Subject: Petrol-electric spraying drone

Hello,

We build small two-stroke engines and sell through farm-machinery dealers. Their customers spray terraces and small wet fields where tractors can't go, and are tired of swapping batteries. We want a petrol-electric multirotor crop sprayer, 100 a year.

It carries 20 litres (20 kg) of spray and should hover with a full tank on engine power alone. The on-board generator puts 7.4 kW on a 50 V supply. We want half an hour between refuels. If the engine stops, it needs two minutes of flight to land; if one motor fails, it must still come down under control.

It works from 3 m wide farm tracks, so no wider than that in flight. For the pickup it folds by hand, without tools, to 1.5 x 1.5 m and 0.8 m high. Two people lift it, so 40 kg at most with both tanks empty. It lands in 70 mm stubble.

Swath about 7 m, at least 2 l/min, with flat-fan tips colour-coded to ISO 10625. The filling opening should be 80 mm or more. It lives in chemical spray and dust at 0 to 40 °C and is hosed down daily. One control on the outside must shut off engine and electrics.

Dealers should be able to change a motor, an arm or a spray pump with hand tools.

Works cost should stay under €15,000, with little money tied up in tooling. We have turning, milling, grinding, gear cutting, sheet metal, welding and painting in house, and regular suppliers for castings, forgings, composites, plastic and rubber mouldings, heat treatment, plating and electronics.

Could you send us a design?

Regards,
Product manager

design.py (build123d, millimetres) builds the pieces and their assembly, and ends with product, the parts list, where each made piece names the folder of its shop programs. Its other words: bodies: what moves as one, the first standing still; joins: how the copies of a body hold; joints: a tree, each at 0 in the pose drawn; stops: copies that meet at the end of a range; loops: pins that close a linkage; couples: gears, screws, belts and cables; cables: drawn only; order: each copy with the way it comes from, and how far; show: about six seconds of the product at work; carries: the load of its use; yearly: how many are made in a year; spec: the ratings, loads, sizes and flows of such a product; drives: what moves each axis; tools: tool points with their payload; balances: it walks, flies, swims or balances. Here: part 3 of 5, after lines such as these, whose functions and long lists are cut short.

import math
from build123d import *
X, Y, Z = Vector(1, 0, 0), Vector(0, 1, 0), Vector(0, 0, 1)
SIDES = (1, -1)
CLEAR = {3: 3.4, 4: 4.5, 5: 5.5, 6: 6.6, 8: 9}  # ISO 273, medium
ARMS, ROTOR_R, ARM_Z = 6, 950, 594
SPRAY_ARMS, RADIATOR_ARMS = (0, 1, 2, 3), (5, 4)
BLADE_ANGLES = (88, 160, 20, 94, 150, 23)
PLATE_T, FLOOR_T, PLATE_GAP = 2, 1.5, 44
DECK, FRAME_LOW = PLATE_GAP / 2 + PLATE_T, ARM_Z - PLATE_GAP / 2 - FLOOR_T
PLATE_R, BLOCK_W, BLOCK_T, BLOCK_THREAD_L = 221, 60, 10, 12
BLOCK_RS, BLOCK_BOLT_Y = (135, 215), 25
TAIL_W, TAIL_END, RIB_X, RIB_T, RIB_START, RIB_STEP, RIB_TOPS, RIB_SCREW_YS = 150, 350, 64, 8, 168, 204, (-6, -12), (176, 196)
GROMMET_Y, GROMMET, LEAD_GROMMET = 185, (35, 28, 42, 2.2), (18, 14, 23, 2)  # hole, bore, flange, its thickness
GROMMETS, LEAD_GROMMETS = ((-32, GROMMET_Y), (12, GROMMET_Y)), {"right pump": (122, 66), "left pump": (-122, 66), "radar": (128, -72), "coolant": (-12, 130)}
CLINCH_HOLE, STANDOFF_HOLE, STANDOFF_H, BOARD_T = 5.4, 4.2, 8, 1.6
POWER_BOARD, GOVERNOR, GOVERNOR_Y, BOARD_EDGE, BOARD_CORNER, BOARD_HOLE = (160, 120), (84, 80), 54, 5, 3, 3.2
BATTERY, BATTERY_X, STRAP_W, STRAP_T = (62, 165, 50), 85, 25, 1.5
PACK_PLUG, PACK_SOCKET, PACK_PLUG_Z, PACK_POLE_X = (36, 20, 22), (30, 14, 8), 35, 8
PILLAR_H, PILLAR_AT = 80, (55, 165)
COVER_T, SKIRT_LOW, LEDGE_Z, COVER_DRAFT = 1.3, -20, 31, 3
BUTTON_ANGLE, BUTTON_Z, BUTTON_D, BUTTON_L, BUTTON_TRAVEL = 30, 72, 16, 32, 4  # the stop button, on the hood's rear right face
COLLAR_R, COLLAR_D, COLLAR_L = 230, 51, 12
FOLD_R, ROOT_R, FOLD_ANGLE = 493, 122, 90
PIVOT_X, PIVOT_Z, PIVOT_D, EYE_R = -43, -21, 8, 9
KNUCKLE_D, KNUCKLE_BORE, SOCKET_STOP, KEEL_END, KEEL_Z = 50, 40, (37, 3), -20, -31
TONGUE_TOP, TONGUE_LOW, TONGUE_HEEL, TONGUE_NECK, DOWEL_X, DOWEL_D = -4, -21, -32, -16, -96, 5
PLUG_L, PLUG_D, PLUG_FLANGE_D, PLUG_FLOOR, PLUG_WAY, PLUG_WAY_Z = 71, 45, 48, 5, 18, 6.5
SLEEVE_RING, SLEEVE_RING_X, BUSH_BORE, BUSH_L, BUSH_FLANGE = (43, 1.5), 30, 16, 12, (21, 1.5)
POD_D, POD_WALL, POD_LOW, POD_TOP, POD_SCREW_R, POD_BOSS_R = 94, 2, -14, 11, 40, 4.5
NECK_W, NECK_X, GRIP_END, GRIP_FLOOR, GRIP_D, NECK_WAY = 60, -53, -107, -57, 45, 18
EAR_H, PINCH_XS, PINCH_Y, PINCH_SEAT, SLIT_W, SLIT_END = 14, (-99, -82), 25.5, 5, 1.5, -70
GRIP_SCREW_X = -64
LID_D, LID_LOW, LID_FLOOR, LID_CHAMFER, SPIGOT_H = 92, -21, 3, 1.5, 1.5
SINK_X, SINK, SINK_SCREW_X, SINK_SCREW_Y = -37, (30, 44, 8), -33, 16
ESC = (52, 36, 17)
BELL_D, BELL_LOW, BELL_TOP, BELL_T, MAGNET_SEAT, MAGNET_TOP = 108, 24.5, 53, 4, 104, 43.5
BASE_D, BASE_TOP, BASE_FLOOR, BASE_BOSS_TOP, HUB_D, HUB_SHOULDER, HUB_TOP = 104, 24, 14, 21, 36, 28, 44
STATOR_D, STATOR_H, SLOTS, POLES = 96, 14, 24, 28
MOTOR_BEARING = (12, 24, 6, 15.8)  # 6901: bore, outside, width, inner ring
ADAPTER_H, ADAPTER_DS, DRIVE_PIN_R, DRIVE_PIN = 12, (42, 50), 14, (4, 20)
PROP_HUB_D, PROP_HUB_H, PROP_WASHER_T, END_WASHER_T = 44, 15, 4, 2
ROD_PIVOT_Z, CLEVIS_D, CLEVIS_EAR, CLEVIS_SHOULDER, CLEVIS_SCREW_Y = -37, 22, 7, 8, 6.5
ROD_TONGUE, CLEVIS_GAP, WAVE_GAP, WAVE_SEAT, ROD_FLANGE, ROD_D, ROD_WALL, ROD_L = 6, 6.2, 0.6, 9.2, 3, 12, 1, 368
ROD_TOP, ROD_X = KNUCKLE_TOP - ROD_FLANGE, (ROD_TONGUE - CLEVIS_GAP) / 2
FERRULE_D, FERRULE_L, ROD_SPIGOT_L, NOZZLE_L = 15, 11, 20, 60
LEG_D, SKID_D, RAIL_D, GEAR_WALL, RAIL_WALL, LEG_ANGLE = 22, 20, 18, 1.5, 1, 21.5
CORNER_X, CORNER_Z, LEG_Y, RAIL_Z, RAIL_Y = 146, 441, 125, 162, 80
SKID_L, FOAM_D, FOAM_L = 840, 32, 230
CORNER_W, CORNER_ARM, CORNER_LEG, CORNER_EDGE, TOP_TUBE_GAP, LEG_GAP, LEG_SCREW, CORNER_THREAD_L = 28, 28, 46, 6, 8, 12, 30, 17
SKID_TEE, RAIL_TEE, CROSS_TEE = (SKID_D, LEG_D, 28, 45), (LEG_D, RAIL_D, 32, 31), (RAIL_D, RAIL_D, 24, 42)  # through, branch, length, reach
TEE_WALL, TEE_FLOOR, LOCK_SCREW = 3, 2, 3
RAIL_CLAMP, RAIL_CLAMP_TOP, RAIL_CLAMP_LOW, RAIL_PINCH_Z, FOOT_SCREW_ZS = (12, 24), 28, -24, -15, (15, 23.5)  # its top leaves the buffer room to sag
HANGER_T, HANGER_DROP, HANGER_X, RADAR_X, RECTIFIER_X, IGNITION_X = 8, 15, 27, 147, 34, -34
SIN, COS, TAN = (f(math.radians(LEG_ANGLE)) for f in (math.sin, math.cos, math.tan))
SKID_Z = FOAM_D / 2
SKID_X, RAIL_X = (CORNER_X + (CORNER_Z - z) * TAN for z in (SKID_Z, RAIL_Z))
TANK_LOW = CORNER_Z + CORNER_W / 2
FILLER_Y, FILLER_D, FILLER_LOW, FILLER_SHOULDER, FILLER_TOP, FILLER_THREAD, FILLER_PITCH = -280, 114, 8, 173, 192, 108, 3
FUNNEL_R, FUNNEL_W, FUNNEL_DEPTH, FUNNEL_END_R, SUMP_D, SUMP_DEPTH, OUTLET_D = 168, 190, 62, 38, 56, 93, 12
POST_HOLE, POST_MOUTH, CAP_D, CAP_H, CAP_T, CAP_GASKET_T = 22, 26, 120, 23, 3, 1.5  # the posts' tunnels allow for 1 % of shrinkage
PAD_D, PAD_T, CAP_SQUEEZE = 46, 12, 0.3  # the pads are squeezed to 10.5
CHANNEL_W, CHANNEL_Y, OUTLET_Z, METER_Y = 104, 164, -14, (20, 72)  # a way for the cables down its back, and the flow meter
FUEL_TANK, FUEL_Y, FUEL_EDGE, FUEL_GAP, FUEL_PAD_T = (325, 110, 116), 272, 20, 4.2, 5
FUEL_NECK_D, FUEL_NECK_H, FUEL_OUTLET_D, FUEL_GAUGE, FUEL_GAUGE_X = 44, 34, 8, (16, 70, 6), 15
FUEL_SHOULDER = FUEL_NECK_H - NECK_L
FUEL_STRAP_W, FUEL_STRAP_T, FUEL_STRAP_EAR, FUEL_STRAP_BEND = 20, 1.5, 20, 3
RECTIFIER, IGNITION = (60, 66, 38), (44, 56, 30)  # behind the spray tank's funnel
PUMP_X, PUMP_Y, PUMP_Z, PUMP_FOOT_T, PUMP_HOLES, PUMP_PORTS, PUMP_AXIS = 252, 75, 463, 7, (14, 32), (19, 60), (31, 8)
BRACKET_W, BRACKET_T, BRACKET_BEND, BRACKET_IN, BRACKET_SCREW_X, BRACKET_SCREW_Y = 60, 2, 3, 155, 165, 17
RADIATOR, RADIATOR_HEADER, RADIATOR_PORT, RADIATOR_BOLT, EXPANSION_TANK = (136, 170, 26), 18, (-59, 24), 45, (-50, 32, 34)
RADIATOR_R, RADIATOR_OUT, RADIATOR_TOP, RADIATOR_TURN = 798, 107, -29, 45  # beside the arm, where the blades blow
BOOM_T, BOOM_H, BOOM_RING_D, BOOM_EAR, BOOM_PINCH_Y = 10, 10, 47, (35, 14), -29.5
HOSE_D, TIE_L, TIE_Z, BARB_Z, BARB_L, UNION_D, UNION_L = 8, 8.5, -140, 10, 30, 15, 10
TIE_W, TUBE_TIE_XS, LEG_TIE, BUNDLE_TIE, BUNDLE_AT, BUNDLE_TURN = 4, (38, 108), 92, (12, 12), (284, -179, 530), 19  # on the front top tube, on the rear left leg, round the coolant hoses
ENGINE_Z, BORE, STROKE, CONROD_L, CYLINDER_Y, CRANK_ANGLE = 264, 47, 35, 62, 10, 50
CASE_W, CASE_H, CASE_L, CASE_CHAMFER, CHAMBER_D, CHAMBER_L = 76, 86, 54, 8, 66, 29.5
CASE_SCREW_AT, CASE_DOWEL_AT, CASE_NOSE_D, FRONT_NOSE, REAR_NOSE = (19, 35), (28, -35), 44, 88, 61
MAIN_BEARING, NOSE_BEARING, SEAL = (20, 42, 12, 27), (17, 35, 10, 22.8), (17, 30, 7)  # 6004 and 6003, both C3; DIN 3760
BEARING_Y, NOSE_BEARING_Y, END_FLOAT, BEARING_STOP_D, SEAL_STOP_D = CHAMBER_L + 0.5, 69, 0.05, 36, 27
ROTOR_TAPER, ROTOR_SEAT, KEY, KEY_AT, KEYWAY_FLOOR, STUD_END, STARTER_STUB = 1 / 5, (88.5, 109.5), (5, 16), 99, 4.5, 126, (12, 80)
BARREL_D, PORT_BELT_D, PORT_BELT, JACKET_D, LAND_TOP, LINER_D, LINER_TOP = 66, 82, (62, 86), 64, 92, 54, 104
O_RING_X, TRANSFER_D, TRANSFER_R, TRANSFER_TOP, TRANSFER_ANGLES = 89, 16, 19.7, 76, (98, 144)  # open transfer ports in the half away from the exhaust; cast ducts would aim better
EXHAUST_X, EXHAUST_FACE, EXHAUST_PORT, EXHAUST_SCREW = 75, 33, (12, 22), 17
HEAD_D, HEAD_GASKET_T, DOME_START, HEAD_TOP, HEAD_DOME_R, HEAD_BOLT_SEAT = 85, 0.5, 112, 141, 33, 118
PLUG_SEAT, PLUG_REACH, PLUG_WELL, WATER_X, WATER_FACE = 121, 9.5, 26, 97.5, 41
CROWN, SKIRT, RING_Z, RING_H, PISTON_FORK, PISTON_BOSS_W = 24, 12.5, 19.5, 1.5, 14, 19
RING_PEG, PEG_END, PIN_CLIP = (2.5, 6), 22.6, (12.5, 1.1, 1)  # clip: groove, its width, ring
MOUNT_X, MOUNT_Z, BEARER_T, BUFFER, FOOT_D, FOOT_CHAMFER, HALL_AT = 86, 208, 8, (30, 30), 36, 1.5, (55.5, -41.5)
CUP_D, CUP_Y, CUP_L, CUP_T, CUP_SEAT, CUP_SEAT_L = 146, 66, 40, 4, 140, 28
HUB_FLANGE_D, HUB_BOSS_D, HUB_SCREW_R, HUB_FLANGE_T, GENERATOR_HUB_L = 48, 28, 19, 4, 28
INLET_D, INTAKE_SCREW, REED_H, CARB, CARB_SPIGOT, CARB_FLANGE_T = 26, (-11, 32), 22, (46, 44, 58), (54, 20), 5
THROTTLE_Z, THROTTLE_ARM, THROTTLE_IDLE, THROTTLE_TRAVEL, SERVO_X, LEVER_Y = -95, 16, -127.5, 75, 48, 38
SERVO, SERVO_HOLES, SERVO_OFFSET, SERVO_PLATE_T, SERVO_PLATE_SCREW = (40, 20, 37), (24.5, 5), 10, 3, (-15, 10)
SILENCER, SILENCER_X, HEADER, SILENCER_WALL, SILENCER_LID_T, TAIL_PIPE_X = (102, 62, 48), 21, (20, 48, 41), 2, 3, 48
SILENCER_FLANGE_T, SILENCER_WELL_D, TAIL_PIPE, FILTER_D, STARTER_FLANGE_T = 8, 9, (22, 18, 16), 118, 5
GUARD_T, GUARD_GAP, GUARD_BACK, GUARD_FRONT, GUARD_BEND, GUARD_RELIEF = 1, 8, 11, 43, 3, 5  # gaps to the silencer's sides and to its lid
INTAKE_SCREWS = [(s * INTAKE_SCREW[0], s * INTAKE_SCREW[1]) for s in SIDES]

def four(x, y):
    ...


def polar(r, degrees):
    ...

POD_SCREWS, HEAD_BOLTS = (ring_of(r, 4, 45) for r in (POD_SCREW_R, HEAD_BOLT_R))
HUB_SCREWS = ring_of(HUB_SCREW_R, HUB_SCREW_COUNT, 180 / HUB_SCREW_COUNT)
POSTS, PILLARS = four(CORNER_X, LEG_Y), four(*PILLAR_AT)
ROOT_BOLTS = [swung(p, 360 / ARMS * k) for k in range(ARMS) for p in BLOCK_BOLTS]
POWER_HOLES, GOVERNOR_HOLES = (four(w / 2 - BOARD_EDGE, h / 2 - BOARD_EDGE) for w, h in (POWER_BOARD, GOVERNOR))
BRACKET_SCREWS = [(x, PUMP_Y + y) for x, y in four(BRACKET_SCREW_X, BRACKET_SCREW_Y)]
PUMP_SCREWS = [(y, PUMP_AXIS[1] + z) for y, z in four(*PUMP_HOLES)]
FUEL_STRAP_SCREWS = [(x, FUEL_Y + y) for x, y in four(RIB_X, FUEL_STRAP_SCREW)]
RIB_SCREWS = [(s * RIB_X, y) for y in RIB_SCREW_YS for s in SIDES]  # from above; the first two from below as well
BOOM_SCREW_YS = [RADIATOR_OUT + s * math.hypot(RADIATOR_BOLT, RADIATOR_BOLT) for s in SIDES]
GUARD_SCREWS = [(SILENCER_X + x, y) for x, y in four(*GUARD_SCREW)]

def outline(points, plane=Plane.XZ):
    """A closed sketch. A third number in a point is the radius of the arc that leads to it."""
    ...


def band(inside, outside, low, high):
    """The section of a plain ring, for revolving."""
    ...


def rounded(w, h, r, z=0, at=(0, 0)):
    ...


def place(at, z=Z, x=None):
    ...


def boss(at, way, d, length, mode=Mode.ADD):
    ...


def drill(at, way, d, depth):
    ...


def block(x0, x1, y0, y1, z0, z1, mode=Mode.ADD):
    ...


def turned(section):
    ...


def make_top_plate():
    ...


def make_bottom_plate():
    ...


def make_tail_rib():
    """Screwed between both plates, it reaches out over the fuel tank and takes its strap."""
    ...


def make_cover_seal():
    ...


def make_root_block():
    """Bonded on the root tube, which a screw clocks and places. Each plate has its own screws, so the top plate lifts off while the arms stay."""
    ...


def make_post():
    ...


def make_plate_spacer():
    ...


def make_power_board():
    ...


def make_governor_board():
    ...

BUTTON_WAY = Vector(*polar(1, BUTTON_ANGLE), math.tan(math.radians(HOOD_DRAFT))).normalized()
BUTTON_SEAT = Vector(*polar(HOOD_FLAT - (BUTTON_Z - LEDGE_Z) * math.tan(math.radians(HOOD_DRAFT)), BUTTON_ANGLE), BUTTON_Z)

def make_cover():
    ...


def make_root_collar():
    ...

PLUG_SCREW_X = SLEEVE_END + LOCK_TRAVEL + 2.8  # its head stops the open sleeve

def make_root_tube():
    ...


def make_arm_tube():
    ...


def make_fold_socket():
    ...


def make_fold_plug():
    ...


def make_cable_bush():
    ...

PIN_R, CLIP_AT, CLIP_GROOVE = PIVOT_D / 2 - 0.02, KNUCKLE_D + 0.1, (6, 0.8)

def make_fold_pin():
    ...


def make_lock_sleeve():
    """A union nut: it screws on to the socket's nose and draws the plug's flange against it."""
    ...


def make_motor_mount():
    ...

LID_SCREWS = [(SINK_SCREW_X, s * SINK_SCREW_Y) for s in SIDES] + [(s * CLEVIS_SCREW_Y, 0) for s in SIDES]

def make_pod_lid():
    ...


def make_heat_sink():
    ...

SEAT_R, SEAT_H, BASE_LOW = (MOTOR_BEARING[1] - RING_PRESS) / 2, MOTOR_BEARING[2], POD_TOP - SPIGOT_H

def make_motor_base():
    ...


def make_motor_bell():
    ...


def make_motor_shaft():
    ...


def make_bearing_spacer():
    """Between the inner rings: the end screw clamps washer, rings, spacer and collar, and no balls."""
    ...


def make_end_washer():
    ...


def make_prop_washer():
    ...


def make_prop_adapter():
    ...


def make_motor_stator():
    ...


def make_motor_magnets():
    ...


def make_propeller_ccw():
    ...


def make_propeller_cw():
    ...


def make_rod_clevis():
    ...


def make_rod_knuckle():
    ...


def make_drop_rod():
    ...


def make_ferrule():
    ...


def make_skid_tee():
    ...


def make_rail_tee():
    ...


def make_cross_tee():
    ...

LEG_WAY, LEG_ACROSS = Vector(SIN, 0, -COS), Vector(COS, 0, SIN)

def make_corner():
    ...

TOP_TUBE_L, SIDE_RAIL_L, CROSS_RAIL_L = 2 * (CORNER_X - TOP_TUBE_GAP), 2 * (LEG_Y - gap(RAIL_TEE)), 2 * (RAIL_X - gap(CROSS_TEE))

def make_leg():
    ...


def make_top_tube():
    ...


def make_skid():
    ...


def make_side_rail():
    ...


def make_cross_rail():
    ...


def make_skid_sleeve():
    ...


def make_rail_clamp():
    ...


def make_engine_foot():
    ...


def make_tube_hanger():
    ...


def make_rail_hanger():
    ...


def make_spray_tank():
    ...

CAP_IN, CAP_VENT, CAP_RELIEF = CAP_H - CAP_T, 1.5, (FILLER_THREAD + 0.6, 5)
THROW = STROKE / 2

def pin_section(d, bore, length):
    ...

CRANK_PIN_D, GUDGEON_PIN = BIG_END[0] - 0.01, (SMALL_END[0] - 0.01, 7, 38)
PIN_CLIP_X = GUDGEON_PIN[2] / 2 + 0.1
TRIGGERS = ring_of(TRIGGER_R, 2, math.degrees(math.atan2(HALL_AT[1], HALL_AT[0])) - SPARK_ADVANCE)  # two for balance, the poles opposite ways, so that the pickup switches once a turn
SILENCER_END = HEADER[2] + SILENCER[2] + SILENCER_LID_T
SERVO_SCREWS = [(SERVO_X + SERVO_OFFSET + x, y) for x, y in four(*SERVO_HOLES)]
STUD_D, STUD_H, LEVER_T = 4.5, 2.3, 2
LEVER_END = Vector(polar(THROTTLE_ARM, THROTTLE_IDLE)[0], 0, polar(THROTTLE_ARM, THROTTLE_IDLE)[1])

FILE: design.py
def make_water_elbow():
    with BuildPart() as elbow:
        boss((0, 0, 0), -Z, 10, 7)
        with BuildSketch():
            RegularPolygon(6.5, 6, major_radius=False)
        extrude(amount=17)
        boss((0, 0, BARB_Z), Y, 9, BARB_L)
        boss((0, BARB_L, BARB_Z), -Y, UNION_D, UNION_L)
        drill((0, 0, BARB_Z + 2), -Z, 6, 20)
        drill((0, 0, BARB_Z), Y, 6, BARB_L)
    return elbow.part


def make_hall_pickup():
    with BuildPart() as pickup:
        boss((0, 0, -8), Z, 6, BEARER_T + 11)
    return pickup.part


def hung_unit(size, r):
    """A case under a flange that screws to two hangers."""
    with BuildPart() as unit:
        extrude(rounded(2 * HANGER_X + 12, 24, 5, -3), 3)
        extrude(rounded(size[0], size[1], r, -size[2]), size[2] - 1)
        fillet(unit.faces().sort_by(Axis.Z)[0].edges(), min(r - 1, 10))
        for s in SIDES:
            drill((s * HANGER_X, 0, 0), -Z, CLEAR[4], 3)
            drill((s * HANGER_X, 0, -3), -Z, 9, size[2])
    return unit.part


def make_coolant_pump():
    with BuildPart() as pump:
        add(hung_unit((44, 44, 50), 21.5))
        revolve(outline(band(30, 48, -36, -32)), Axis.Z)
        for s in SIDES:
            port = Vector(s, 1, 0).normalized()
            boss((0, 0, -38), port, 9, 36)
            boss(port * 36 - Z * 38, -port, UNION_D, UNION_L)
    return pump.part


def make_ignition_module():
    return hung_unit(IGNITION, 4)


def make_radar():
    return hung_unit((84, 56, 27), 4)


def make_radiator():
    w, length, h = RADIATOR
    x, d, high = EXPANSION_TANK
    with BuildPart() as radiator:
        extrude(rounded(w, length, 4, -h), h)
        with Locations(*[(0, y, 0) for y in range(-75, 76, 10) if abs(y) != RADIATOR_BOLT]):  # flat tubes; the fins between them aren't drawn
            Box(w - 2 * RADIATOR_HEADER, 8, 3 * h, mode=Mode.SUBTRACT)
        boss((x, 0, 0), Z, d, high - 8)
        with BuildSketch(Plane.XY.offset(high - 8)):  # the pressure cap, by which the loop is filled and bled
            with Locations((x, 0)):
                Circle(d / 2 + 1)
                SlotOverall(d + 12, 12, rotation=RADIATOR_TURN + 45)
        extrude(amount=8)
        for s in SIDES:
            drill((RADIATOR_PORT[0], s * RADIATOR_PORT[1], -h), Z, 10, 9)
        for x, y in four(RADIATOR_BOLT, RADIATOR_BOLT):
            drill((x, y, 0), -Z, 4, 8)
    return radiator.part


def make_spray_pump():
    x, z = PUMP_AXIS
    with BuildPart() as pump:
        block(0, PUMP_FOOT_T, -BRACKET_W / 2, BRACKET_W / 2, z - PUMP_HOLES[1] - 7, z + PUMP_HOLES[1] + 6)
        boss((x, -22, z), Y, 50, 80)
        with BuildSketch(Plane.XZ.offset(22)):
            with Locations((x, z - 12)):
                RectangleRounded(52, 46, 10)
                with GridLocations(46, 38, 2, 2):
                    Circle(6.5)
        extrude(amount=40)
        for port in PUMP_PORTS:
            boss((port, -45, -20), -Z, 13, 36)
            drill((port, -45, -20), -Z, 8, 36)
        boss((x, -42, 0), Z, 16, 38)  # the second outlet
        drill((x, -42, 38), -Z, HOSE_D, 16)
        drill((x, -15, z), Y, 36, 60)
        drill((x, -40, z), Y, 8, 98)
        for y, z in PUMP_SCREWS:
            drill((0, y, z), X, CLEAR[4], PUMP_FOOT_T)
    return pump.part


def make_pump_rotor():
    return turned([(0, -39.9), (3.97, -39.9), (3.97, -14.8), (17, -14.8), (17, 44.8), (3.97, 44.8), (3.97, 57.5), (0, 57.5)])


DRAIN_THREAD, DRAIN_ZS = 18, (-30, -22)


def make_tank_outlet():
    with BuildPart() as outlet:
        revolve(outline([(0, 8), (OUTLET_D / 2, 8), (OUTLET_D / 2, 0), (16, 0), (16, -4), (11, -6), (11, DRAIN_ZS[1]), (DRAIN_THREAD / 2, DRAIN_ZS[1]), (DRAIN_THREAD / 2, DRAIN_ZS[0]), (0, DRAIN_ZS[0])]), Axis.Z)
        boss((0, 0, OUTLET_Z), Y, 13, METER_Y[0])
        drill((0, 0, 8), -Z, 8, 40)
        drill((0, 0, OUTLET_Z), Y, HOSE_D, METER_Y[0])
    return outlet.part


def make_drain_cap():
    """The strainer in it isn't drawn."""
    low, top = DRAIN_ZS
    return turned([(0, low - 3), (10, low - 3), (12, low - 1), (12, top), (DRAIN_THREAD / 2, top), (DRAIN_THREAD / 2, low), (0, low)])


def make_flow_meter():
    start, end = METER_Y
    with BuildPart() as meter:
        boss((0, start - 10, 0), Y, HOSE_D, end - start + 10)
        boss((0, start + 2, 0), Y, 24, 38)
        boss((-26, end, 0), X, 13, 52)
        drill((0, 0, 0), Y, 6.4, end)
        drill((-26, end, 0), X, HOSE_D, 52)
    return meter.part


def make_fuel_outlet():
    return turned([(1.5, 8), (FUEL_OUTLET_D / 2, 8), (FUEL_OUTLET_D / 2, 0), (10, 0), (10, -3), (2.5, -3), (2.5, -14), (1.5, -14)])


def make_fuel_cap():
    return turned([(FUEL_NECK_D / 2, -14), (27, -14), (27, 2), (25, 4), (0.5, 4), (0.5, 0), (FUEL_NECK_D / 2, 0)])


def make_rectifier():
    w, length, h = RECTIFIER
    with BuildPart() as rectifier:
        add(hung_unit(RECTIFIER, 3))
        with Locations((0, 0, -h / 2)), GridLocations(w, 6, 2, 9):  # the fan below blows out between the fins
            Box(16, 3, h - 12, mode=Mode.SUBTRACT)
        revolve(outline(band(16, 38, -h, 8 - h)), Axis.Z, mode=Mode.SUBTRACT)
    return rectifier.part


def module(w, length, h):
    with BuildPart() as case:
        extrude(rounded(w, length, 3), h)
        chamfer(case.faces().sort_by(Axis.Z)[-1].edges(), 1)
    return case.part


def make_battery():
    with BuildPart() as pack:
        add(module(*BATTERY))
        with Locations((0, (PACK_SOCKET[2] - BATTERY[1]) / 2, PACK_PLUG_Z)):
            Box(PACK_SOCKET[0], PACK_SOCKET[2], PACK_SOCKET[1], mode=Mode.SUBTRACT)
    return pack.part


def make_pack_plug():
    with BuildPart() as plug:
        add(module(*PACK_PLUG))
        block(-PACK_SOCKET[0] / 2, PACK_SOCKET[0] / 2, -PACK_SOCKET[1] / 2, PACK_SOCKET[1] / 2, -PACK_SOCKET[2], 0)
    return plug.part


def make_stop_button():
    return turned([(0, -BUTTON_L), (BUTTON_D / 2, -BUTTON_L), (BUTTON_D / 2, 0), (11, 0), (11, 2), (10, 3), (4.04, 3), (4.04, -8), (5.2, -8), (5.2, -16), (0, -16)])


def make_stop_knob():
    low = 3 + BUTTON_TRAVEL
    return turned([(0, -10), (5, -10), (5, -8), (4, -8), (4, low), (15, low), (15, low + 4), (0, low + 8, -30)])


def make_antenna():
    return turned([(0, 0), (13, 0), (13, 3), (4, 6), (4, 82), (28, 84), (28, 88), (14, 92), (0, 92)])

def make_battery_strap():
    with BuildPart() as strap:
        with BuildSketch(Plane.XZ):
            with Locations((0, (BATTERY[2] - PLATE_T) / 2)):
                RectangleRounded(BATTERY[0] + 2 * STRAP_T, BATTERY[2] + PLATE_T + 2 * STRAP_T, STRAP_T)
                Rectangle(BATTERY[0], BATTERY[2] + PLATE_T, mode=Mode.SUBTRACT)
        extrude(amount=STRAP_W / 2, both=True)
    return strap.part


def make_tie(d, length=0):
    """Round a tube, or round two that lie length apart."""
    with BuildPart() as tie:
        for wall, mode in ((1, Mode.ADD), (0, Mode.SUBTRACT)):
            with BuildSketch():
                with Locations((0, length / 2)):
                    SlotOverall(length + d + 2 * wall, d + 2 * wall, rotation=90)
            extrude(amount=TIE_W, mode=mode)
        block(-2.5, 2.5, length + d / 2 + 0.5, length + d / 2 + 5, 0, TIE_W)
    return tie.part


def make_buffer_plate():
    return turned([(4, 0), (BUFFER[0] / 2 - 0.3, 0), (BUFFER[0] / 2 - 0.3, 2), (6.2, 2), (6.2, 9), (0, 9), (0, 8), (4, 8)])


def make_buffer_rubber():
    h = BUFFER[1]
    return turned([(6.2, 2), (BUFFER[0] / 2, 2), (BUFFER[0] / 2, h - 2), (6.2, h - 2), (6.2, h - 9), (0, h - 9), (0, 9), (6.2, 9)])


# Standard parts

HEADS = {"ISO4762": {3: (5.5, 3, 2.5), 4: (7, 4, 3), 5: (8.5, 5, 4), 6: (10, 6, 5)},
         "ISO7380": {3: (5.7, 1.65, 2), 4: (7.6, 2.2, 2.5), 5: (9.5, 2.75, 3), 8: (14, 4.4, 5)},
         "ISO10642": {3: (6.72, 1.86, 2)}}  # across, high, key


def screw(name):
    standard, size = name.split(" M")
    d, length = map(int, size.split("x"))
    across, high, key = HEADS[standard][d]
    r, tip = across / 2, [(0, -length), (0.38 * d, -length), (d / 2, 0.12 * d - length)]
    head = {"ISO4762": [(d / 2, 0), (r, 0), (r, 0.9 * high), (r - 0.1 * high, high), (0, high)],
            "ISO7380": [(d / 2, 0), (r, 0), (r, 0.15 * high), (0.62 * key, high, -1.2 * r), (0, high)],
            "ISO10642": [(d / 2, -high), (r, 0), (0, 0)]}[standard]
    with BuildPart() as piece:
        revolve(outline(tip + head), Axis.Z)
        with BuildSketch(Plane.XY.offset(head[-1][1])):
            RegularPolygon(key / 2, 6, major_radius=False)
        extrude(amount=-0.55 * high, mode=Mode.SUBTRACT)
    return piece.part


def nut(d, flats, high, collar=0):
    with BuildPart() as piece:
        with BuildSketch():
            RegularPolygon(flats / 2, 6, major_radius=False)
        extrude(amount=high)
        if collar:
            boss((0, 0, high), Z, 0.94 * flats, collar)
        drill((0, 0, 0), Z, d, high + collar)
    return piece.part


def dowel(d, length):
    return turned(pin_section(d, 0, length))


def ring(inside, outside, high):
    return turned(band(inside, outside, 0, high))


def inner_ring(size):
    return ring(size[0], size[3], size[2])


def outer_ring(size):
    return ring(size[3] + 0.1, size[1], size[2])


def needles(size):
    bore, outside, width, count = size
    needle, middle = (outside - bore) / 2, (outside + bore) / 4
    with BuildPart() as rollers:
        Cylinder(middle + 0.35 * needle, width)  # the cage
        Cylinder(middle - 0.2 * needle, width, mode=Mode.SUBTRACT)
        with PolarLocations(middle, count):
            Cylinder(needle / 2 - 0.01, width - 3)
    return rollers.part


def make_shaft_seal():
    r, out, w = SEAL[0] / 2, SEAL[1] / 2, SEAL[2]
    return turned([(r + 1.5, 0), (out, 0), (out, w), (out - 1.6, w), (out - 1.6, 2), (r + 2.2, 2), (r + 2.2, w - 0.4), (r + 1.6, w - 0.4), (r, w - 2), (r + 1.4, 2)])


def o_ring(bore, cord):
    with BuildPart() as seal:
        Torus((bore + cord) / 2, cord / 2)
    return seal.part


def make_piston_ring():
    with BuildPart() as piston_ring:
        revolve(outline(band(43.2, BORE - 0.02, 0.02, RING_H - 0.02)), Axis.Z)
        block(-BORE, 0, -0.15, 0.15, 0, RING_H, Mode.SUBTRACT)
        block(-PEG_END - 0.2, 0, -RING_PEG[0] / 2 - 0.15, RING_PEG[0] / 2 + 0.15, 0, RING_H, Mode.SUBTRACT)
    return piston_ring.part


def make_pin_clip():
    outer, lug, back, eye, opening = PIN_CLIP[0] / 2, 3.4, 1.7, 1.5, 3.5  # DIN 472 12 x 1
    reach = outer - lug + eye
    turn = math.asin((opening / 2 + eye) / reach)
    with BuildPart() as clip:
        with BuildSketch():
            Circle(outer + back)
            with Locations((0, -0.2 * back)):
                Circle(outer - 0.8 * back, mode=Mode.SUBTRACT)
            with Locations(Rot(0, 0, math.degrees(turn))), Locations((-opening / 4, -outer)):
                Rectangle(2 * eye + opening / 2, 2 * lug)
            mirror(about=Plane.YZ)
            Circle(outer, mode=Mode.INTERSECT)
            Rectangle(opening, 2 * outer, align=(Align.CENTER, Align.MAX), mode=Mode.SUBTRACT)
            with Locations(*[(s * reach * math.sin(turn), -reach * math.cos(turn)) for s in SIDES]):
                Circle(eye / 2, mode=Mode.SUBTRACT)
        extrude(amount=PIN_CLIP[2])
    return clip.part


def grommet(hole, bore, flange, lip):
    """Its membrane, which closes round the leads, isn't drawn."""
    with BuildPart() as piece:
        revolve(outline([(bore / 2, lip), (bore / 2, -FLOOR_T - lip), (hole / 2 - 1, -FLOOR_T - lip), (hole / 2 + 1.2, -FLOOR_T - 0.5), (hole / 2 + 1.2, -FLOOR_T), (hole / 2, -FLOOR_T),
                         (hole / 2, 0), (flange / 2, 0), (flange / 2, lip)]), Axis.Z)
        fillet(piece.faces().sort_by(Axis.Z)[-1].edges(), 0.8)
    return piece.part


def make_e_clip():
    with BuildPart() as clip:
        revolve(outline(band(6, 12, 0, 0.7)), Axis.Z)
        block(0, 8, -2.6, 2.6, 0, 1, Mode.SUBTRACT)
    return clip.part


def make_clinch_nut():
    return turned([(2, -0.9), (CLINCH_HOLE / 2, -0.9), (CLINCH_HOLE / 2, 0), (3.95, 0), (3.95, 2), (2, 2)])


def make_key():
    with BuildPart() as key:
        with BuildSketch():
            SlotOverall(KEY[1], KEY[0])
        extrude(amount=KEY[0])
        chamfer(key.faces().sort_by(Axis.Z)[0].edges() + key.faces().sort_by(Axis.Z)[-1].edges(), 0.3)
    return key.part


# Where the copies stand

def flipped(*at):
    return place(at, -Z, X)


CENTRE, ENGINE, TANK_AT = Pos(0, 0, ARM_Z), Pos(0, 0, ENGINE_Z), Pos(0, 0, TANK_LOW)
FUEL_AT = Pos(0, FUEL_Y, FRAME_LOW - FUEL_GAP)
ARM_AT = [CENTRE * Rot(0, 0, 360 / ARMS * k) for k in range(ARMS)]
FOLD_AT, POD_AT = ([arm * Pos(r, 0, 0) for arm in ARM_AT] for r in (FOLD_R, ROTOR_R))
ROTOR_AT = [pod * Rot(0, 0, BLADE_ANGLES[k] - 360 / ARMS * k) for k, pod in enumerate(POD_AT)]
ROD_AT = [POD_AT[k] * Pos(0, 0, ROD_PIVOT_Z) * Rot(0, 0, 90) for k in SPRAY_ARMS]
NOZZLE_AT = [Pos(rod.position + Z * (ROD_TOP - ROD_L)) * Rot(0, 0, 180 * (rod.position.X > 0)) for rod in ROD_AT]
PROP_Z = BELL_TOP + ADAPTER_H
HALF_TURN = [Rot(0, 0, 0), Rot(0, 0, 180)]  # right, then left
LEGS = [(side, y) for y in (-LEG_Y, LEG_Y) for side in SIDES]  # near right, near left, far right, far left
CORNER_AT = [HALF_TURN[side < 0] * Pos(CORNER_X, side * y, CORNER_Z) for side, y in LEGS]
SKID_TEE_AT = [c * place(LEG_WAY * ((CORNER_Z - SKID_Z) / COS), -Y, -LEG_WAY) * Rot(180, 0, 0) for c in CORNER_AT]
RAIL_TEE_AT = [c * place(LEG_WAY * ((CORNER_Z - RAIL_Z) / COS), -LEG_WAY * t, Y * t) for c, t in zip(CORNER_AT, (1, -1, -1, 1))]
MOUNTS = [(side, end) for end in (-1, 1) for side in SIDES]
CROSS_TEE_AT = [place((side * RAIL_X, end * RAIL_Y, RAIL_Z), Y * side, -side * X) for side, end in MOUNTS]
RAIL_CLAMP_AT = [Pos(side * MOUNT_X, end * RAIL_Y, RAIL_Z) * HALF_TURN[end < 0] for side, end in MOUNTS]
BUFFER_AT = [place((side * MOUNT_X, end * (CASE_L + BEARER_T), MOUNT_Z), end * Y, -end * X) for side, end in MOUNTS]
FORE, AFT = ENGINE * place((0, 0, 0), -Y, X), ENGINE * place((0, 0, 0), Y, -X)  # z along the crank, y up
CRANK_FORE, CRANK_AFT = FORE * Rot(0, 0, CRANK_ANGLE + 180), AFT * Rot(0, 0, 180 - CRANK_ANGLE)  # x toward their pins
PIN_X, PIN_Z = polar(THROW, CRANK_ANGLE)
PISTON_X = PIN_X + math.sqrt(CONROD_L ** 2 - PIN_Z ** 2)
BANK_AT = [ENGINE * place((0, s * CYLINDER_Y, 0), s * X, Y) for s in SIDES]  # z along the cylinder, x to the rear
CONROD_AT = [ENGINE * place((s * PIN_X, s * CYLINDER_Y, s * PIN_Z), s * Y, Vector(PISTON_X - PIN_X, 0, -PIN_Z) * s) for s in SIDES]
SILENCER_AT = [ENGINE * place((s * EXHAUST_X, s * CYLINDER_Y + EXHAUST_FACE, 0), Y, s * X) for s in SIDES]
WATER_AT = [ENGINE * place((s * WATER_X, s * CYLINDER_Y + end * WATER_FACE, 0), end * Y, -end * X) for s in SIDES for end in (-1, 1)]
CARB_AT, THROTTLE_AT = ENGINE * Pos(0, 0, -CASE_H / 2 - REED_H), ENGINE * Pos(0, 0, THROTTLE_Z)
SERVO_AT, SERVO_PLATE_AT = THROTTLE_AT * Pos(SERVO_X, 0, 0), THROTTLE_AT * place((0, CARB[1] / 2, 0), Y, X)
LINK_AT = THROTTLE_AT * place(LEVER_END + Y * (LEVER_Y + LEVER_T + 0.15), Y, X)
FILTER_AT = CARB_AT * Pos(0, 0, -CARB[2] - 2)
BRACKET_AT = [Pos(s * PUMP_X, PUMP_Y, FRAME_LOW) * HALF_TURN[s < 0] for s in SIDES]
PUMP_AT = [Pos(s * PUMP_X, PUMP_Y, PUMP_Z) * HALF_TURN[s < 0] for s in SIDES]
BOOM_AT = [ARM_AT[k] * Pos(RADIATOR_R, 0, 0) * half for k, half in zip(RADIATOR_ARMS, HALF_TURN)]
RADIATOR_AT = [boom * Pos(0, RADIATOR_OUT, RADIATOR_TOP) * Rot(0, 0, 90 - s * RADIATOR_TURN) for s, boom in zip(SIDES, BOOM_AT)]
RADIATOR_ELBOW_AT = [Pos((radiator * Pos(RADIATOR_PORT[0], s * end * RADIATOR_PORT[1], -RADIATOR[2])).position) * Rot(0, 0, s * angle) * Rot(0, 180, 0)
                     for s, radiator in zip(SIDES, RADIATOR_AT) for end, angle in ((-1, 22), (1, 18))]
HUNG = {"Coolant pump": Pos(0, -LEG_Y, CORNER_Z), "Rectifier": Pos(RECTIFIER_X, LEG_Y, CORNER_Z), "Ignition module": Pos(IGNITION_X, LEG_Y, CORNER_Z), "Radar": Pos(RADAR_X, -RAIL_Y, RAIL_Z)}
HUNG_AT = list(HUNG.values())
OUTLET_AT, BUTTON_AT = TANK_AT * Pos(0, 0, -SUMP_DEPTH), CENTRE * place(BUTTON_SEAT, BUTTON_WAY, Z.cross(BUTTON_WAY))
DECK_AT = CENTRE * Pos(0, 0, DECK)
POWER_AT = Pos(0, 0, FRAME_LOW + STANDOFF_H)
GOVERNOR_AT = DECK_AT * Pos(0, GOVERNOR_Y, STANDOFF_H - PLATE_T)
MODULES = {"Flight controller": ((72, 48, 18), (0, -56)), "Radio": ((70, 26, 20), (0, -174)), "RTK receiver": ((44, 34, 14), (-174, 0)),
           "Bus hub": ((44, 34, 14), (174, 0)), "Power module": ((70, 26, 16), (0, 174)), "Main switch": ((72, 32, 26), (0, -143))}  # size and place
WASHER_T = 1.6


def each(frames, *places):
    return [frame * p for frame in frames for p in places]


def up(z):
    return Pos(0, 0, z)


def spots(points, z=0, way=Z):
    return [place((x, y, z), way, X) for x, y in points]


def along_x(x):
    return place((x, 0, 0), X, Y)


def lock_screw(fitting):
    return place((0, max(fitting[:2]) / 2 + TEE_WALL, 0), Y)


at = {
    "Bottom plate": [up(FRAME_LOW)],
    "Top plate": [DECK_AT * up(-PLATE_T)],
    "Root block": each(ARM_AT, *[Pos(r, 0, 0) for r in BLOCK_RS]),
    "Root bolt": spots(ROOT_BOLTS, FRAME_LOW, -Z) + each([DECK_AT], *spots(ROOT_BOLTS)),
    "Grommet": spots(GROMMETS, FRAME_LOW + FLOOR_T),
    "Lead grommet": spots(LEAD_GROMMETS.values(), FRAME_LOW + FLOOR_T),
    "Clinch nut": spots(BRACKET_SCREWS, FRAME_LOW + FLOOR_T) + each(PUMP_AT, *[place((-BRACKET_T, y, z), -X) for y, z in PUMP_SCREWS]),
    "Cover seal": [up(FRAME_LOW + FLOOR_T)],
    "Tail rib": [CENTRE * Pos(s * RIB_X, 0, 0) for s in SIDES],
    "Rib screw": spots(RIB_SCREWS[:2], FRAME_LOW, -Z) + each([DECK_AT], *spots(RIB_SCREWS)),
    "Plate spacer": spots(POSTS, FRAME_LOW + FLOOR_T),
    "Post": spots(POSTS, TANK_LOW),
    "Post screw": each([DECK_AT], *spots(POSTS)),
    "Board standoff": each([up(FRAME_LOW)], *spots(POWER_HOLES)) + each([GOVERNOR_AT], *spots(GOVERNOR_HOLES, -STANDOFF_H)),
    "Power board": [POWER_AT],
    "Governor board": [GOVERNOR_AT],
    "Board screw": each([POWER_AT], *spots(POWER_HOLES, BOARD_T)) + each([GOVERNOR_AT], *spots(GOVERNOR_HOLES, BOARD_T)),
    **{name: [DECK_AT * Pos(*spot)] for name, (size, spot) in MODULES.items()},
    "Antenna": [DECK_AT],
    "Battery": [DECK_AT * Pos(s * BATTERY_X, 0, 0) for s in SIDES],
    "Pillar": each([DECK_AT], *spots(PILLARS)),
    "Pillar screw": each([DECK_AT], *spots(PILLARS, -PLATE_T, -Z), *spots(PILLARS, PILLAR_H + COVER_T)),
    "Cover": [CENTRE],
    "Stop button": [BUTTON_AT],
    "Stop knob": [BUTTON_AT],
    "Stop nut": [BUTTON_AT * flipped(0, 0, -COVER_T)],
    "Pack plug": [DECK_AT * place((s * BATTERY_X, -BATTERY[1] / 2, PACK_PLUG_Z), -Y, X) for s in SIDES],
    "Root screw": each(ARM_AT, *[place((r, BLOCK_W / 2, 0), Y) for r in BLOCK_RS]),
    "Root tube": each(ARM_AT, along_x(ROOT_R)),
    "Root collar": each(ARM_AT, along_x(COLLAR_R)),
    "Fold socket": FOLD_AT,
    "Socket dowel": each(FOLD_AT, place((DOWEL_X, -22.5, 0), Y)),
    "Fold plug": FOLD_AT,
    "Fold pin": each(FOLD_AT, place((PIVOT_X, KNUCKLE_D / 2, PIVOT_Z), -Y)),
    "Fold clip": each(FOLD_AT, place((PIVOT_X, KNUCKLE_D / 2 - CLIP_AT - 0.05, PIVOT_Z), -Y, Z)),
    "Lock sleeve": each(FOLD_AT, along_x(0)),
    "Sleeve ring": each(FOLD_AT, along_x(SLEEVE_RING_X)),
    "Cable bush": [bush for fold, pod in zip(FOLD_AT, POD_AT) for bush in (fold * place((PLUG_FLOOR + BUSH_FLANGE[1], 0, PLUG_WAY_Z), -X), pod * place((GRIP_FLOOR - BUSH_FLANGE[1], 0, (POD_TOP + POD_LOW) / 2), X))],
    "Arm tube": each(FOLD_AT, along_x(PLUG_FLOOR)),
    "Plug screw": each(FOLD_AT, flipped(PLUG_SCREW_X, 0, -PLUG_D / 2)),
    "Motor mount": POD_AT,
    "Grip screw": each(POD_AT, *[place((GRIP_SCREW_X, s * NECK_W / 2, 0), s * Y) for s in SIDES]),
    "Pinch screw": each(POD_AT, *spots([(x, s * PINCH_Y) for x in PINCH_XS for s in SIDES], PINCH_SEAT)),
    "Pod lid": POD_AT,
    "Pod screw": each(POD_AT, *spots(POD_SCREWS, LID_LOW, -Z)),
    "Heat sink": each(POD_AT, Pos(SINK_X, 0, LID_LOW)),
    "Lid screw": each(POD_AT, *spots(LID_SCREWS[:2], LID_LOW + LID_FLOOR)) + each(POD_AT[:len(SPRAY_ARMS)], *spots(LID_SCREWS[2:], LID_LOW + LID_FLOOR)),
    "Motor controller": each(POD_AT, up(LID_LOW + LID_FLOOR)),
    "Motor base": POD_AT,
    "Motor stator": each(POD_AT, up(HUB_SHOULDER)),
    "Motor bearing outer ring": each(POD_AT, up(POD_TOP), up(HUB_TOP - SEAT_H)),
    "Motor bearing inner ring": each(ROTOR_AT, up(POD_TOP), up(HUB_TOP - SEAT_H)),
    "Bearing spacer": each(ROTOR_AT, up(POD_TOP + SEAT_H)),
    "Motor shaft": ROTOR_AT,
    "Motor bell": ROTOR_AT,
    "Motor magnets": each(ROTOR_AT, up(MAGNET_TOP - STATOR_H - 3)),
    "End washer": each(ROTOR_AT, up(POD_TOP - END_WASHER_T)),
    "End screw": each(ROTOR_AT, flipped(0, 0, POD_TOP - END_WASHER_T)),
    "Prop adapter": each(ROTOR_AT, up(BELL_TOP)),
    "Drive pin": each(ROTOR_AT, *[Pos(s * DRIVE_PIN_R, 0, BELL_TOP - 3.5) for s in SIDES]),
    "Propeller CCW": each(ROTOR_AT[0::2], up(PROP_Z)),
    "Propeller CW": each(ROTOR_AT[1::2], up(PROP_Z)),
    "Prop washer": each(ROTOR_AT, up(PROP_Z + PROP_HUB_H)),
    "Prop screw": each(ROTOR_AT, up(PROP_Z + PROP_HUB_H + PROP_WASHER_T)),
    "Rod clevis": ROD_AT,
    "Rod knuckle": each(ROD_AT, Pos(ROD_X, 0, 0)),
    "Wave washer": each(ROD_AT, along_x(ROD_X + ROD_TONGUE / 2 + 0.05)),
    "Rod bolt": each(ROD_AT, along_x(ROD_X + ROD_TONGUE / 2 + WAVE_GAP)),
    "Rod nut": each(ROD_AT, place((-CLEVIS_EAR, 0, 0), -X, Y)),
    "Drop rod": each(ROD_AT, Pos(ROD_X, 0, ROD_TOP - ROD_L)),
    "Ferrule": each(ROD_AT, flipped(ROD_X, 0, ROD_TOP), Pos(ROD_X, 0, ROD_TOP - ROD_L)),
    "Hose tie": [Pos((rod * Pos(ROD_X, 0, TIE_Z)).position) * HALF_TURN[rod.position.Y > 1] for rod in ROD_AT],
    "Corner": CORNER_AT,
    "Cable tie": [place((x, -LEG_Y, CORNER_Z), X, -Y) for x in TUBE_TIE_XS],
    "Leg tie": [CORNER_AT[3] * place(LEG_WAY * LEG_TIE, LEG_WAY, -Y)],
    "Bundle tie": [Pos(s * BUNDLE_AT[0], *BUNDLE_AT[1:]) * Rot(0, 0, s * BUNDLE_TURN) * place((-s * BUNDLE_TIE[1] / 2, 0, 0), -Y, -s * Z) for s in SIDES],
    "Leg": each(CORNER_AT, place(LEG_WAY * LEG_GAP, LEG_WAY, LEG_ACROSS)),
    "Top tube": [place((-TOP_TUBE_L / 2, y, CORNER_Z), X, -Z) for y in (-LEG_Y, LEG_Y)],
    "Skid tee": SKID_TEE_AT,
    "Rail tee": RAIL_TEE_AT,
    "Cross tee": CROSS_TEE_AT,
    "Skid": [place((s * SKID_X, -SKID_L / 2, SKID_Z), Y, (t * Pos(Y)).position - t.position) for s, t in zip(SIDES, SKID_TEE_AT)],
    "Skid sleeve": [place((side * SKID_X, end * SKID_L / 2, SKID_Z), -end * Y) for side, end in MOUNTS],
    "Side rail": [place((s * RAIL_X, -SIDE_RAIL_L / 2, RAIL_Z), Y, Z) for s in SIDES],
    "Cross rail": [place((-CROSS_RAIL_L / 2, y, RAIL_Z), X, -Z) for y in (-RAIL_Y, RAIL_Y)],
    "Lock screw": each(CORNER_AT, place(LEG_WAY * LEG_SCREW - Y * CORNER_W / 2, -Y)) + each(RAIL_TEE_AT, lock_screw(RAIL_TEE))
    + each(SKID_TEE_AT, lock_screw(SKID_TEE)) + each(CROSS_TEE_AT, lock_screw(CROSS_TEE)),
    "Rail clamp": RAIL_CLAMP_AT,
    "Rail clamp screw": each(RAIL_CLAMP_AT, place((0, RAIL_CLAMP[1] / 2, RAIL_PINCH_Z), Y)),
    "Engine foot": each(BUFFER_AT, up(BUFFER[1])),
    "Foot screw": each(RAIL_CLAMP_AT, *[place((0, RAIL_CLAMP[1] / 2 + BEARER_T, z), Y) for z in FOOT_SCREW_ZS]),
    "Buffer rubber": BUFFER_AT,
    "Buffer plate": each(BUFFER_AT, up(0), flipped(0, 0, BUFFER[1])),
    "Buffer washer": each(BUFFER_AT, flipped(0, 0, -BEARER_T), up(BUFFER[1] + BEARER_T)),
    "Buffer screw": each(BUFFER_AT, flipped(0, 0, -BEARER_T - WASHER_T), up(BUFFER[1] + BEARER_T + WASHER_T)),
    "Tube hanger": each(HUNG_AT[:-1], *[Pos(s * HANGER_X, 0, 0) for s in SIDES]),
    "Rail hanger": each(HUNG_AT[-1:], *[Pos(s * HANGER_X, 0, 0) for s in SIDES]),
    "Hanger screw": each(HUNG_AT, *[flipped(s * HANGER_X, 0, -HANGER_DROP - 3) for s in SIDES]),
    **{name: [hung * up(-HANGER_DROP)] for name, hung in HUNG.items()},
    "Spray tank": [TANK_AT],
    "Tank outlet": [OUTLET_AT],
    "Drain cap": [OUTLET_AT],
    "Flow meter": [OUTLET_AT * up(OUTLET_Z)],
    "Filler neck": [TANK_AT * Pos(0, FILLER_Y, FILLER_SHOULDER)],
    "Cap gasket": [TANK_AT * Pos(0, FILLER_Y, FILLER_TOP)],
    "Filler cap": [TANK_AT * Pos(0, FILLER_Y, FILLER_TOP + CAP_GASKET_T - CAP_SQUEEZE - CAP_IN)],
    "Tank pad": spots(POSTS, FRAME_LOW - PAD_T),
    "Fuel tank": [FUEL_AT],
    "Fuel neck": [FUEL_AT * up(FUEL_SHOULDER)],
    "Fuel cap": [FUEL_AT * up(FUEL_NECK_H)],
    "Fuel outlet": [FUEL_AT * up(-FUEL_TANK[2])],
    "Fuel pad": [Pos(s * RIB_X, FUEL_Y, FRAME_LOW - FUEL_PAD_T) for s in SIDES],
    "Fuel strap": [Pos(s * RIB_X, FUEL_Y, FRAME_LOW) for s in SIDES],
    "Fuel gauge": [FUEL_AT * place((FUEL_GAUGE_X, -FUEL_TANK[1] / 2, -FUEL_TANK[2] / 2), -Y, X)],
    "Pump bracket": BRACKET_AT,
    "Spray pump": PUMP_AT,
    "Pump rotor": each(PUMP_AT, place((PUMP_AXIS[0], 0, PUMP_AXIS[1]), Y)),
    "Frame screw": spots(BRACKET_SCREWS, FRAME_LOW - BRACKET_T, -Z) + spots(FUEL_STRAP_SCREWS, FRAME_LOW - FUEL_STRAP_T, -Z) + each(PUMP_AT, *[place((PUMP_FOOT_T, y, z), X) for y, z in PUMP_SCREWS]),
    "Radiator boom": BOOM_AT,
    "Boom screw": each(BOOM_AT, Pos(0, BOOM_PINCH_Y, BOOM_EAR[1] / 2)),
    "Radiator": RADIATOR_AT,
    "Radiator screw": each(BOOM_AT, *[Pos(0, y, RADIATOR_TOP + BOOM_H) for y in BOOM_SCREW_YS]),
    "Front case": [ENGINE * HALF_TURN[1]],
    "Rear case": [ENGINE],
    "Case dowel": [ENGINE * place((s * CASE_DOWEL_AT[0], -6, CASE_DOWEL_AT[1]), Y) for s in SIDES],
    "Case screw": each([AFT], *spots(four(*CASE_SCREW_AT), CASE_L + BEARER_T + STARTER_FLANGE_T)),
    "Main bearing outer ring": each([FORE, AFT], up(BEARING_Y)),
    "Nose bearing outer ring": [FORE * up(NOSE_BEARING_Y)],
    "Shaft seal": [FORE * flipped(0, 0, FRONT_NOSE), AFT * flipped(0, 0, REAR_NOSE)],
    "Front crank": [CRANK_FORE],
    "Rear crank": [CRANK_AFT],
    "Centre web": [CRANK_FORE],
    "Conrod": CONROD_AT,
    "Small end needles": each(CONROD_AT, Pos(CONROD_L, 0, 0)),
    "Piston": each(BANK_AT, up(PISTON_X)),
    "Gudgeon pin": each(CONROD_AT, Pos(CONROD_L, 0, -GUDGEON_PIN[2] / 2)),
    "Piston ring": each(BANK_AT, up(PISTON_X + RING_Z)),
    "Pin clip": each(BANK_AT, *[place((s * (PIN_CLIP_X + 0.05), 0, PISTON_X), s * X, s * Y) for s in SIDES]),
    "Ring peg": each(BANK_AT, place((-PEG_END, 0, PISTON_X + RING_Z + RING_H / 2), X)),
    "Cylinder": BANK_AT,
    "Jacket seal": each(BANK_AT, up(O_RING_X)),
    "Head gasket": each(BANK_AT, up(LINER_TOP)),
    "Head": BANK_AT,
    "Head bolt": each(BANK_AT, *spots(HEAD_BOLTS, HEAD_BOLT_SEAT)),
    "Spark plug": each(BANK_AT, up(PLUG_SEAT)),
    "Plug cap": [ENGINE * place((s * PLUG_SEAT, s * CYLINDER_Y, 0), s * X, s * Y) for s in SIDES],
    "Water elbow": WATER_AT + RADIATOR_ELBOW_AT,
    "Bearer": each([FORE, AFT], up(CASE_L)),
    "Hall pickup": [FORE * Pos(*HALL_AT, CASE_L)],
    "Hall nut": [FORE * flipped(*HALL_AT, CASE_L)],
    "Generator stator": [FORE * up(CASE_L + BEARER_T)],
    "Stator screw": each([FORE], *spots(four(*CASE_SCREW_AT), CASE_L + BEARER_T + GENERATOR_HUB_L)),
    "Generator cup": [CRANK_FORE * up(CUP_Y)],
    "Generator magnets": [CRANK_FORE * up(CUP_Y + CUP_SEAT_L - 22)],
    "Trigger magnet": each([CRANK_FORE], *spots(TRIGGERS, CUP_Y)),
    "Generator hub": [CRANK_FORE * up(ROTOR_SEAT[0])],
    "Hub dowel": [CRANK_FORE * Pos(-HUB_SCREW_R, 0, CUP_Y + CUP_L - CUP_T)],
    "Hub screw": each([CRANK_FORE], *spots(HUB_SCREWS, CUP_Y + CUP_L - CUP_T, -Z)),
    "Key": [CRANK_FORE * place((KEYWAY_FLOOR, 0, KEY_AT), X, Z)],
    "Crank washer": [CRANK_FORE * up(CUP_Y + CUP_L + HUB_FLANGE_T)],
    "Crank nut": [CRANK_FORE * up(CUP_Y + CUP_L + HUB_FLANGE_T + 2)],
    "Starter": [AFT * up(CASE_L + BEARER_T)],
    "Starter clutch": [CRANK_AFT * up(CASE_L + BEARER_T)],
    "Silencer": SILENCER_AT,
    "Silencer lid": each(SILENCER_AT, up(HEADER[2] + SILENCER[2])),
    "Silencer screw": each(SILENCER_AT, *[Pos(0, s * EXHAUST_SCREW, SILENCER_FLANGE_T) for s in SIDES]),
    "Right silencer guard": SILENCER_AT[:1],
    "Left silencer guard": SILENCER_AT[1:],
    "Guard spacer": each(SILENCER_AT, *spots(GUARD_SCREWS, SILENCER_END)),
    "Guard screw": each(SILENCER_AT, *spots(GUARD_SCREWS, SILENCER_END + GUARD_BACK + GUARD_T)),
    "Reed valve": [ENGINE * up(-CASE_H / 2)],
    "Carburettor": [CARB_AT],
    "Intake screw": each([CARB_AT], *spots(INTAKE_SCREWS, -CARB_FLANGE_T, -Z)),
    "Throttle spindle": [THROTTLE_AT],
    "Servo plate": [SERVO_PLATE_AT],
    "Servo case": [SERVO_AT],
    "Servo horn": [SERVO_AT],
    "Servo screw": each([SERVO_PLATE_AT], *spots([(SERVO_PLATE_SCREW[0], s * SERVO_PLATE_SCREW[1]) for s in SIDES], SERVO_PLATE_T), *spots(SERVO_SCREWS, SERVO_PLATE_T + 2.5)),
    "Throttle link": [LINK_AT],
    "Link screw": each([LINK_AT], *spots([(0, 0), (SERVO_X, 0)], STUD_H - 0.15)),
    "Air filter": [FILTER_AT],
    "Band clip": [FILTER_AT * up(-2)],
}

at |= {
    "Battery strap": at["Battery"],
    "Main bearing inner ring": at["Main bearing outer ring"],
    "Nose bearing inner ring": at["Nose bearing outer ring"],
    "Big end needles": at["Conrod"],
    "Nozzle body": [Pos(rod.position - nozzle.position) * nozzle * up(0) for rod, nozzle in zip(at["Drop rod"], NOZZLE_AT)],
}
at["Nozzle tip"] = each(at["Nozzle body"], up(-NOZZLE_L))


def copies(name, part):
    return [p * part for p in at[name]]


SCREWS = {"Root bolt": "ISO4762 M4x12", "Post screw": "ISO4762 M6x60", "Board screw": "ISO7380 M3x6", "Pillar screw": "ISO7380 M4x12", "Pinch screw": "ISO4762 M4x16",
          "Pod screw": "ISO7380 M4x40", "Lid screw": "ISO10642 M3x10", "End screw": "ISO7380 M5x10", "Prop screw": "ISO4762 M6x16", "Rod bolt": "ISO4762 M4x16",
          "Lock screw": "ISO7380 M3x6", "Rail clamp screw": "ISO4762 M4x20", "Foot screw": "ISO7380 M4x16", "Buffer screw": "ISO7380 M8x16", "Hanger screw": "ISO4762 M4x12",
          "Frame screw": "ISO7380 M4x12", "Radiator screw": "ISO7380 M4x16", "Case screw": "ISO4762 M5x80", "Head bolt": "ISO4762 M5x90", "Stator screw": "ISO4762 M5x50",
          "Hub screw": "ISO4762 M5x8", "Silencer screw": "ISO4762 M5x16", "Intake screw": "ISO4762 M5x35", "Servo screw": "ISO7380 M3x6", "Link screw": "ISO7380 M3x4",
          "Rib screw": "ISO4762 M4x12", "Root screw": "ISO7380 M3x12", "Plug screw": "ISO4762 M3x5", "Grip screw": "ISO7380 M3x12", "Boom screw": "ISO7380 M4x16",
          "Guard screw": "ISO7380 M4x20"}

if __name__ == "__main__":
    assembly = Compound(children=[
        *copies("Bottom plate", make_bottom_plate()),  # Bottom plate
        *copies("Top plate", make_top_plate()),  # Top plate
        *copies("Root block", make_root_block()),  # Root block
        *copies("Root bolt", screw(SCREWS["Root bolt"])),  # Root bolt
        *copies("Grommet", grommet(*GROMMET)),  # Grommet
        *copies("Lead grommet", grommet(*LEAD_GROMMET)),  # Lead grommet
        *copies("Cover seal", make_cover_seal()),  # Cover seal
        *copies("Tail rib", make_tail_rib()),  # Tail rib
        *copies("Rib screw", screw(SCREWS["Rib screw"])),  # Rib screw
        *copies("Clinch nut", make_clinch_nut()),  # Clinch nut
        *copies("Plate spacer", make_plate_spacer()),  # Plate spacer
        *copies("Post", make_post()),  # Post
        *copies("Post screw", screw(SCREWS["Post screw"])),  # Post screw
        *copies("Board standoff", ring(3, STANDOFF_HOLE, STANDOFF_H)),  # Board standoff
        *copies("Power board", make_power_board()),  # Power board
        *copies("Governor board", make_governor_board()),  # Governor board
        *copies("Board screw", screw(SCREWS["Board screw"])),  # Board screw
        *copies("Flight controller", module(*MODULES["Flight controller"][0])),  # Flight controller
        *copies("Radio", module(*MODULES["Radio"][0])),  # Radio
        *copies("RTK receiver", module(*MODULES["RTK receiver"][0])),  # RTK receiver
        *copies("Bus hub", module(*MODULES["Bus hub"][0])),  # Bus hub
        *copies("Power module", module(*MODULES["Power module"][0])),  # Power module
        *copies("Main switch", module(*MODULES["Main switch"][0])),  # Main switch
        *copies("Antenna", make_antenna()),  # Antenna
        *copies("Battery", make_battery()),  # Battery
        *copies("Pack plug", make_pack_plug()),  # Pack plug
        *copies("Pillar", nut(4, 7, PILLAR_H)),  # Pillar
        *copies("Pillar screw", screw(SCREWS["Pillar screw"])),  # Pillar screw
        *copies("Cover", make_cover()),  # Cover
        *copies("Stop button", make_stop_button()),  # Stop button
        *copies("Stop knob", make_stop_knob()),  # Stop knob
        *copies("Stop nut", nut(BUTTON_D, 19, 3)),  # Stop nut
        *copies("Root tube", make_root_tube()),  # Root tube
        *copies("Root screw", screw(SCREWS["Root screw"])),  # Root screw
        *copies("Root collar", make_root_collar()),  # Root collar
        *copies("Fold socket", make_fold_socket()),  # Fold socket
        *copies("Socket dowel", dowel(DOWEL_D, 45)),  # Socket dowel
        *copies("Fold plug", make_fold_plug()),  # Fold plug
        *copies("Fold pin", make_fold_pin()),  # Fold pin
        *copies("Fold clip", make_e_clip()),  # Fold clip
        *copies("Lock sleeve", make_lock_sleeve()),  # Lock sleeve
        *copies("Sleeve ring", o_ring(*SLEEVE_RING)),  # Sleeve ring
        *copies("Cable bush", make_cable_bush()),  # Cable bush
        *copies("Arm tube", make_arm_tube()),  # Arm tube
        *copies("Plug screw", screw(SCREWS["Plug screw"])),  # Plug screw
        *copies("Motor mount", make_motor_mount()),  # Motor mount
        *copies("Grip screw", screw(SCREWS["Grip screw"])),  # Grip screw
        *copies("Pinch screw", screw(SCREWS["Pinch screw"])),  # Pinch screw
        *copies("Pod lid", make_pod_lid()),  # Pod lid
        *copies("Pod screw", screw(SCREWS["Pod screw"])),  # Pod screw
        *copies("Heat sink", make_heat_sink()),  # Heat sink
        *copies("Lid screw", screw(SCREWS["Lid screw"])),  # Lid screw
        *copies("Motor controller", module(*ESC)),  # Motor controller
        *copies("Motor base", make_motor_base()),  # Motor base
        *copies("Motor stator", make_motor_stator()),  # Motor stator
        *copies("Motor bearing outer ring", outer_ring(MOTOR_BEARING)),  # Motor bearing outer ring
        *copies("Motor bearing inner ring", inner_ring(MOTOR_BEARING)),  # Motor bearing inner ring
        *copies("Bearing spacer", make_bearing_spacer()),  # Bearing spacer
        *copies("Motor shaft", make_motor_shaft()),  # Motor shaft
        *copies("Motor bell", make_motor_bell()),  # Motor bell
        *copies("Motor magnets", make_motor_magnets()),  # Motor magnets
        *copies("End washer", make_end_washer()),  # End washer
        *copies("End screw", screw(SCREWS["End screw"])),  # End screw
        *copies("Prop adapter", make_prop_adapter()),  # Prop adapter
        *copies("Drive pin", dowel(*DRIVE_PIN)),  # Drive pin
        *copies("Propeller CCW", make_propeller_ccw()),  # Propeller CCW
        *copies("Propeller CW", make_propeller_cw()),  # Propeller CW
        *copies("Prop washer", make_prop_washer()),  # Prop washer
        *copies("Prop screw", screw(SCREWS["Prop screw"])),  # Prop screw
        *copies("Rod clevis", make_rod_clevis()),  # Rod clevis
        *copies("Rod knuckle", make_rod_knuckle()),  # Rod knuckle
        *copies("Wave washer", ring(4.3, 9, 0.5)),  # Wave washer
        *copies("Rod bolt", screw(SCREWS["Rod bolt"])),  # Rod bolt
        *copies("Rod nut", nut(4, 7, 3.2, 1.8)),  # Rod nut
        *copies("Drop rod", make_drop_rod()),  # Drop rod
        *copies("Ferrule", make_ferrule()),  # Ferrule
        *copies("Hose tie", make_tie(ROD_D, TIE_L)),  # Hose tie
        *copies("Cable tie", make_tie(SKID_D)),  # Cable tie
        *copies("Leg tie", make_tie(LEG_D)),  # Leg tie
        *copies("Bundle tie", make_tie(*BUNDLE_TIE)),  # Bundle tie
        *copies("Corner", make_corner()),  # Corner
        *copies("Leg", make_leg()),  # Leg
        *copies("Top tube", make_top_tube()),  # Top tube
        *copies("Skid tee", make_skid_tee()),  # Skid tee
        *copies("Rail tee", make_rail_tee()),  # Rail tee
        *copies("Cross tee", make_cross_tee()),  # Cross tee
        *copies("Skid", make_skid()),  # Skid
        *copies("Skid sleeve", make_skid_sleeve()),  # Skid sleeve
        *copies("Side rail", make_side_rail()),  # Side rail
        *copies("Cross rail", make_cross_rail()),  # Cross rail
        *copies("Lock screw", screw(SCREWS["Lock screw"])),  # Lock screw
        *copies("Rail clamp", make_rail_clamp()),  # Rail clamp
        *copies("Rail clamp screw", screw(SCREWS["Rail clamp screw"])),  # Rail clamp screw
        *copies("Engine foot", make_engine_foot()),  # Engine foot
        *copies("Foot screw", screw(SCREWS["Foot screw"])),  # Foot screw
        *copies("Buffer rubber", make_buffer_rubber()),  # Buffer rubber
        *copies("Buffer plate", make_buffer_plate()),  # Buffer plate
        *copies("Buffer washer", ring(8.4, 16, WASHER_T)),  # Buffer washer
        *copies("Buffer screw", screw(SCREWS["Buffer screw"])),  # Buffer screw
        *copies("Tube hanger", make_tube_hanger()),  # Tube hanger
        *copies("Rail hanger", make_rail_hanger()),  # Rail hanger
        *copies("Hanger screw", screw(SCREWS["Hanger screw"])),  # Hanger screw
        *copies("Coolant pump", make_coolant_pump()),  # Coolant pump
        *copies("Ignition module", make_ignition_module()),  # Ignition module
        *copies("Radar", make_radar()),  # Radar
        *copies("Spray tank", make_spray_tank()),  # Spray tank
        *copies("Tank outlet", make_tank_outlet()),  # Tank outlet
        *copies("Drain cap", make_drain_cap()),  # Drain cap
        *copies("Flow meter", make_flow_meter()),  # Flow meter
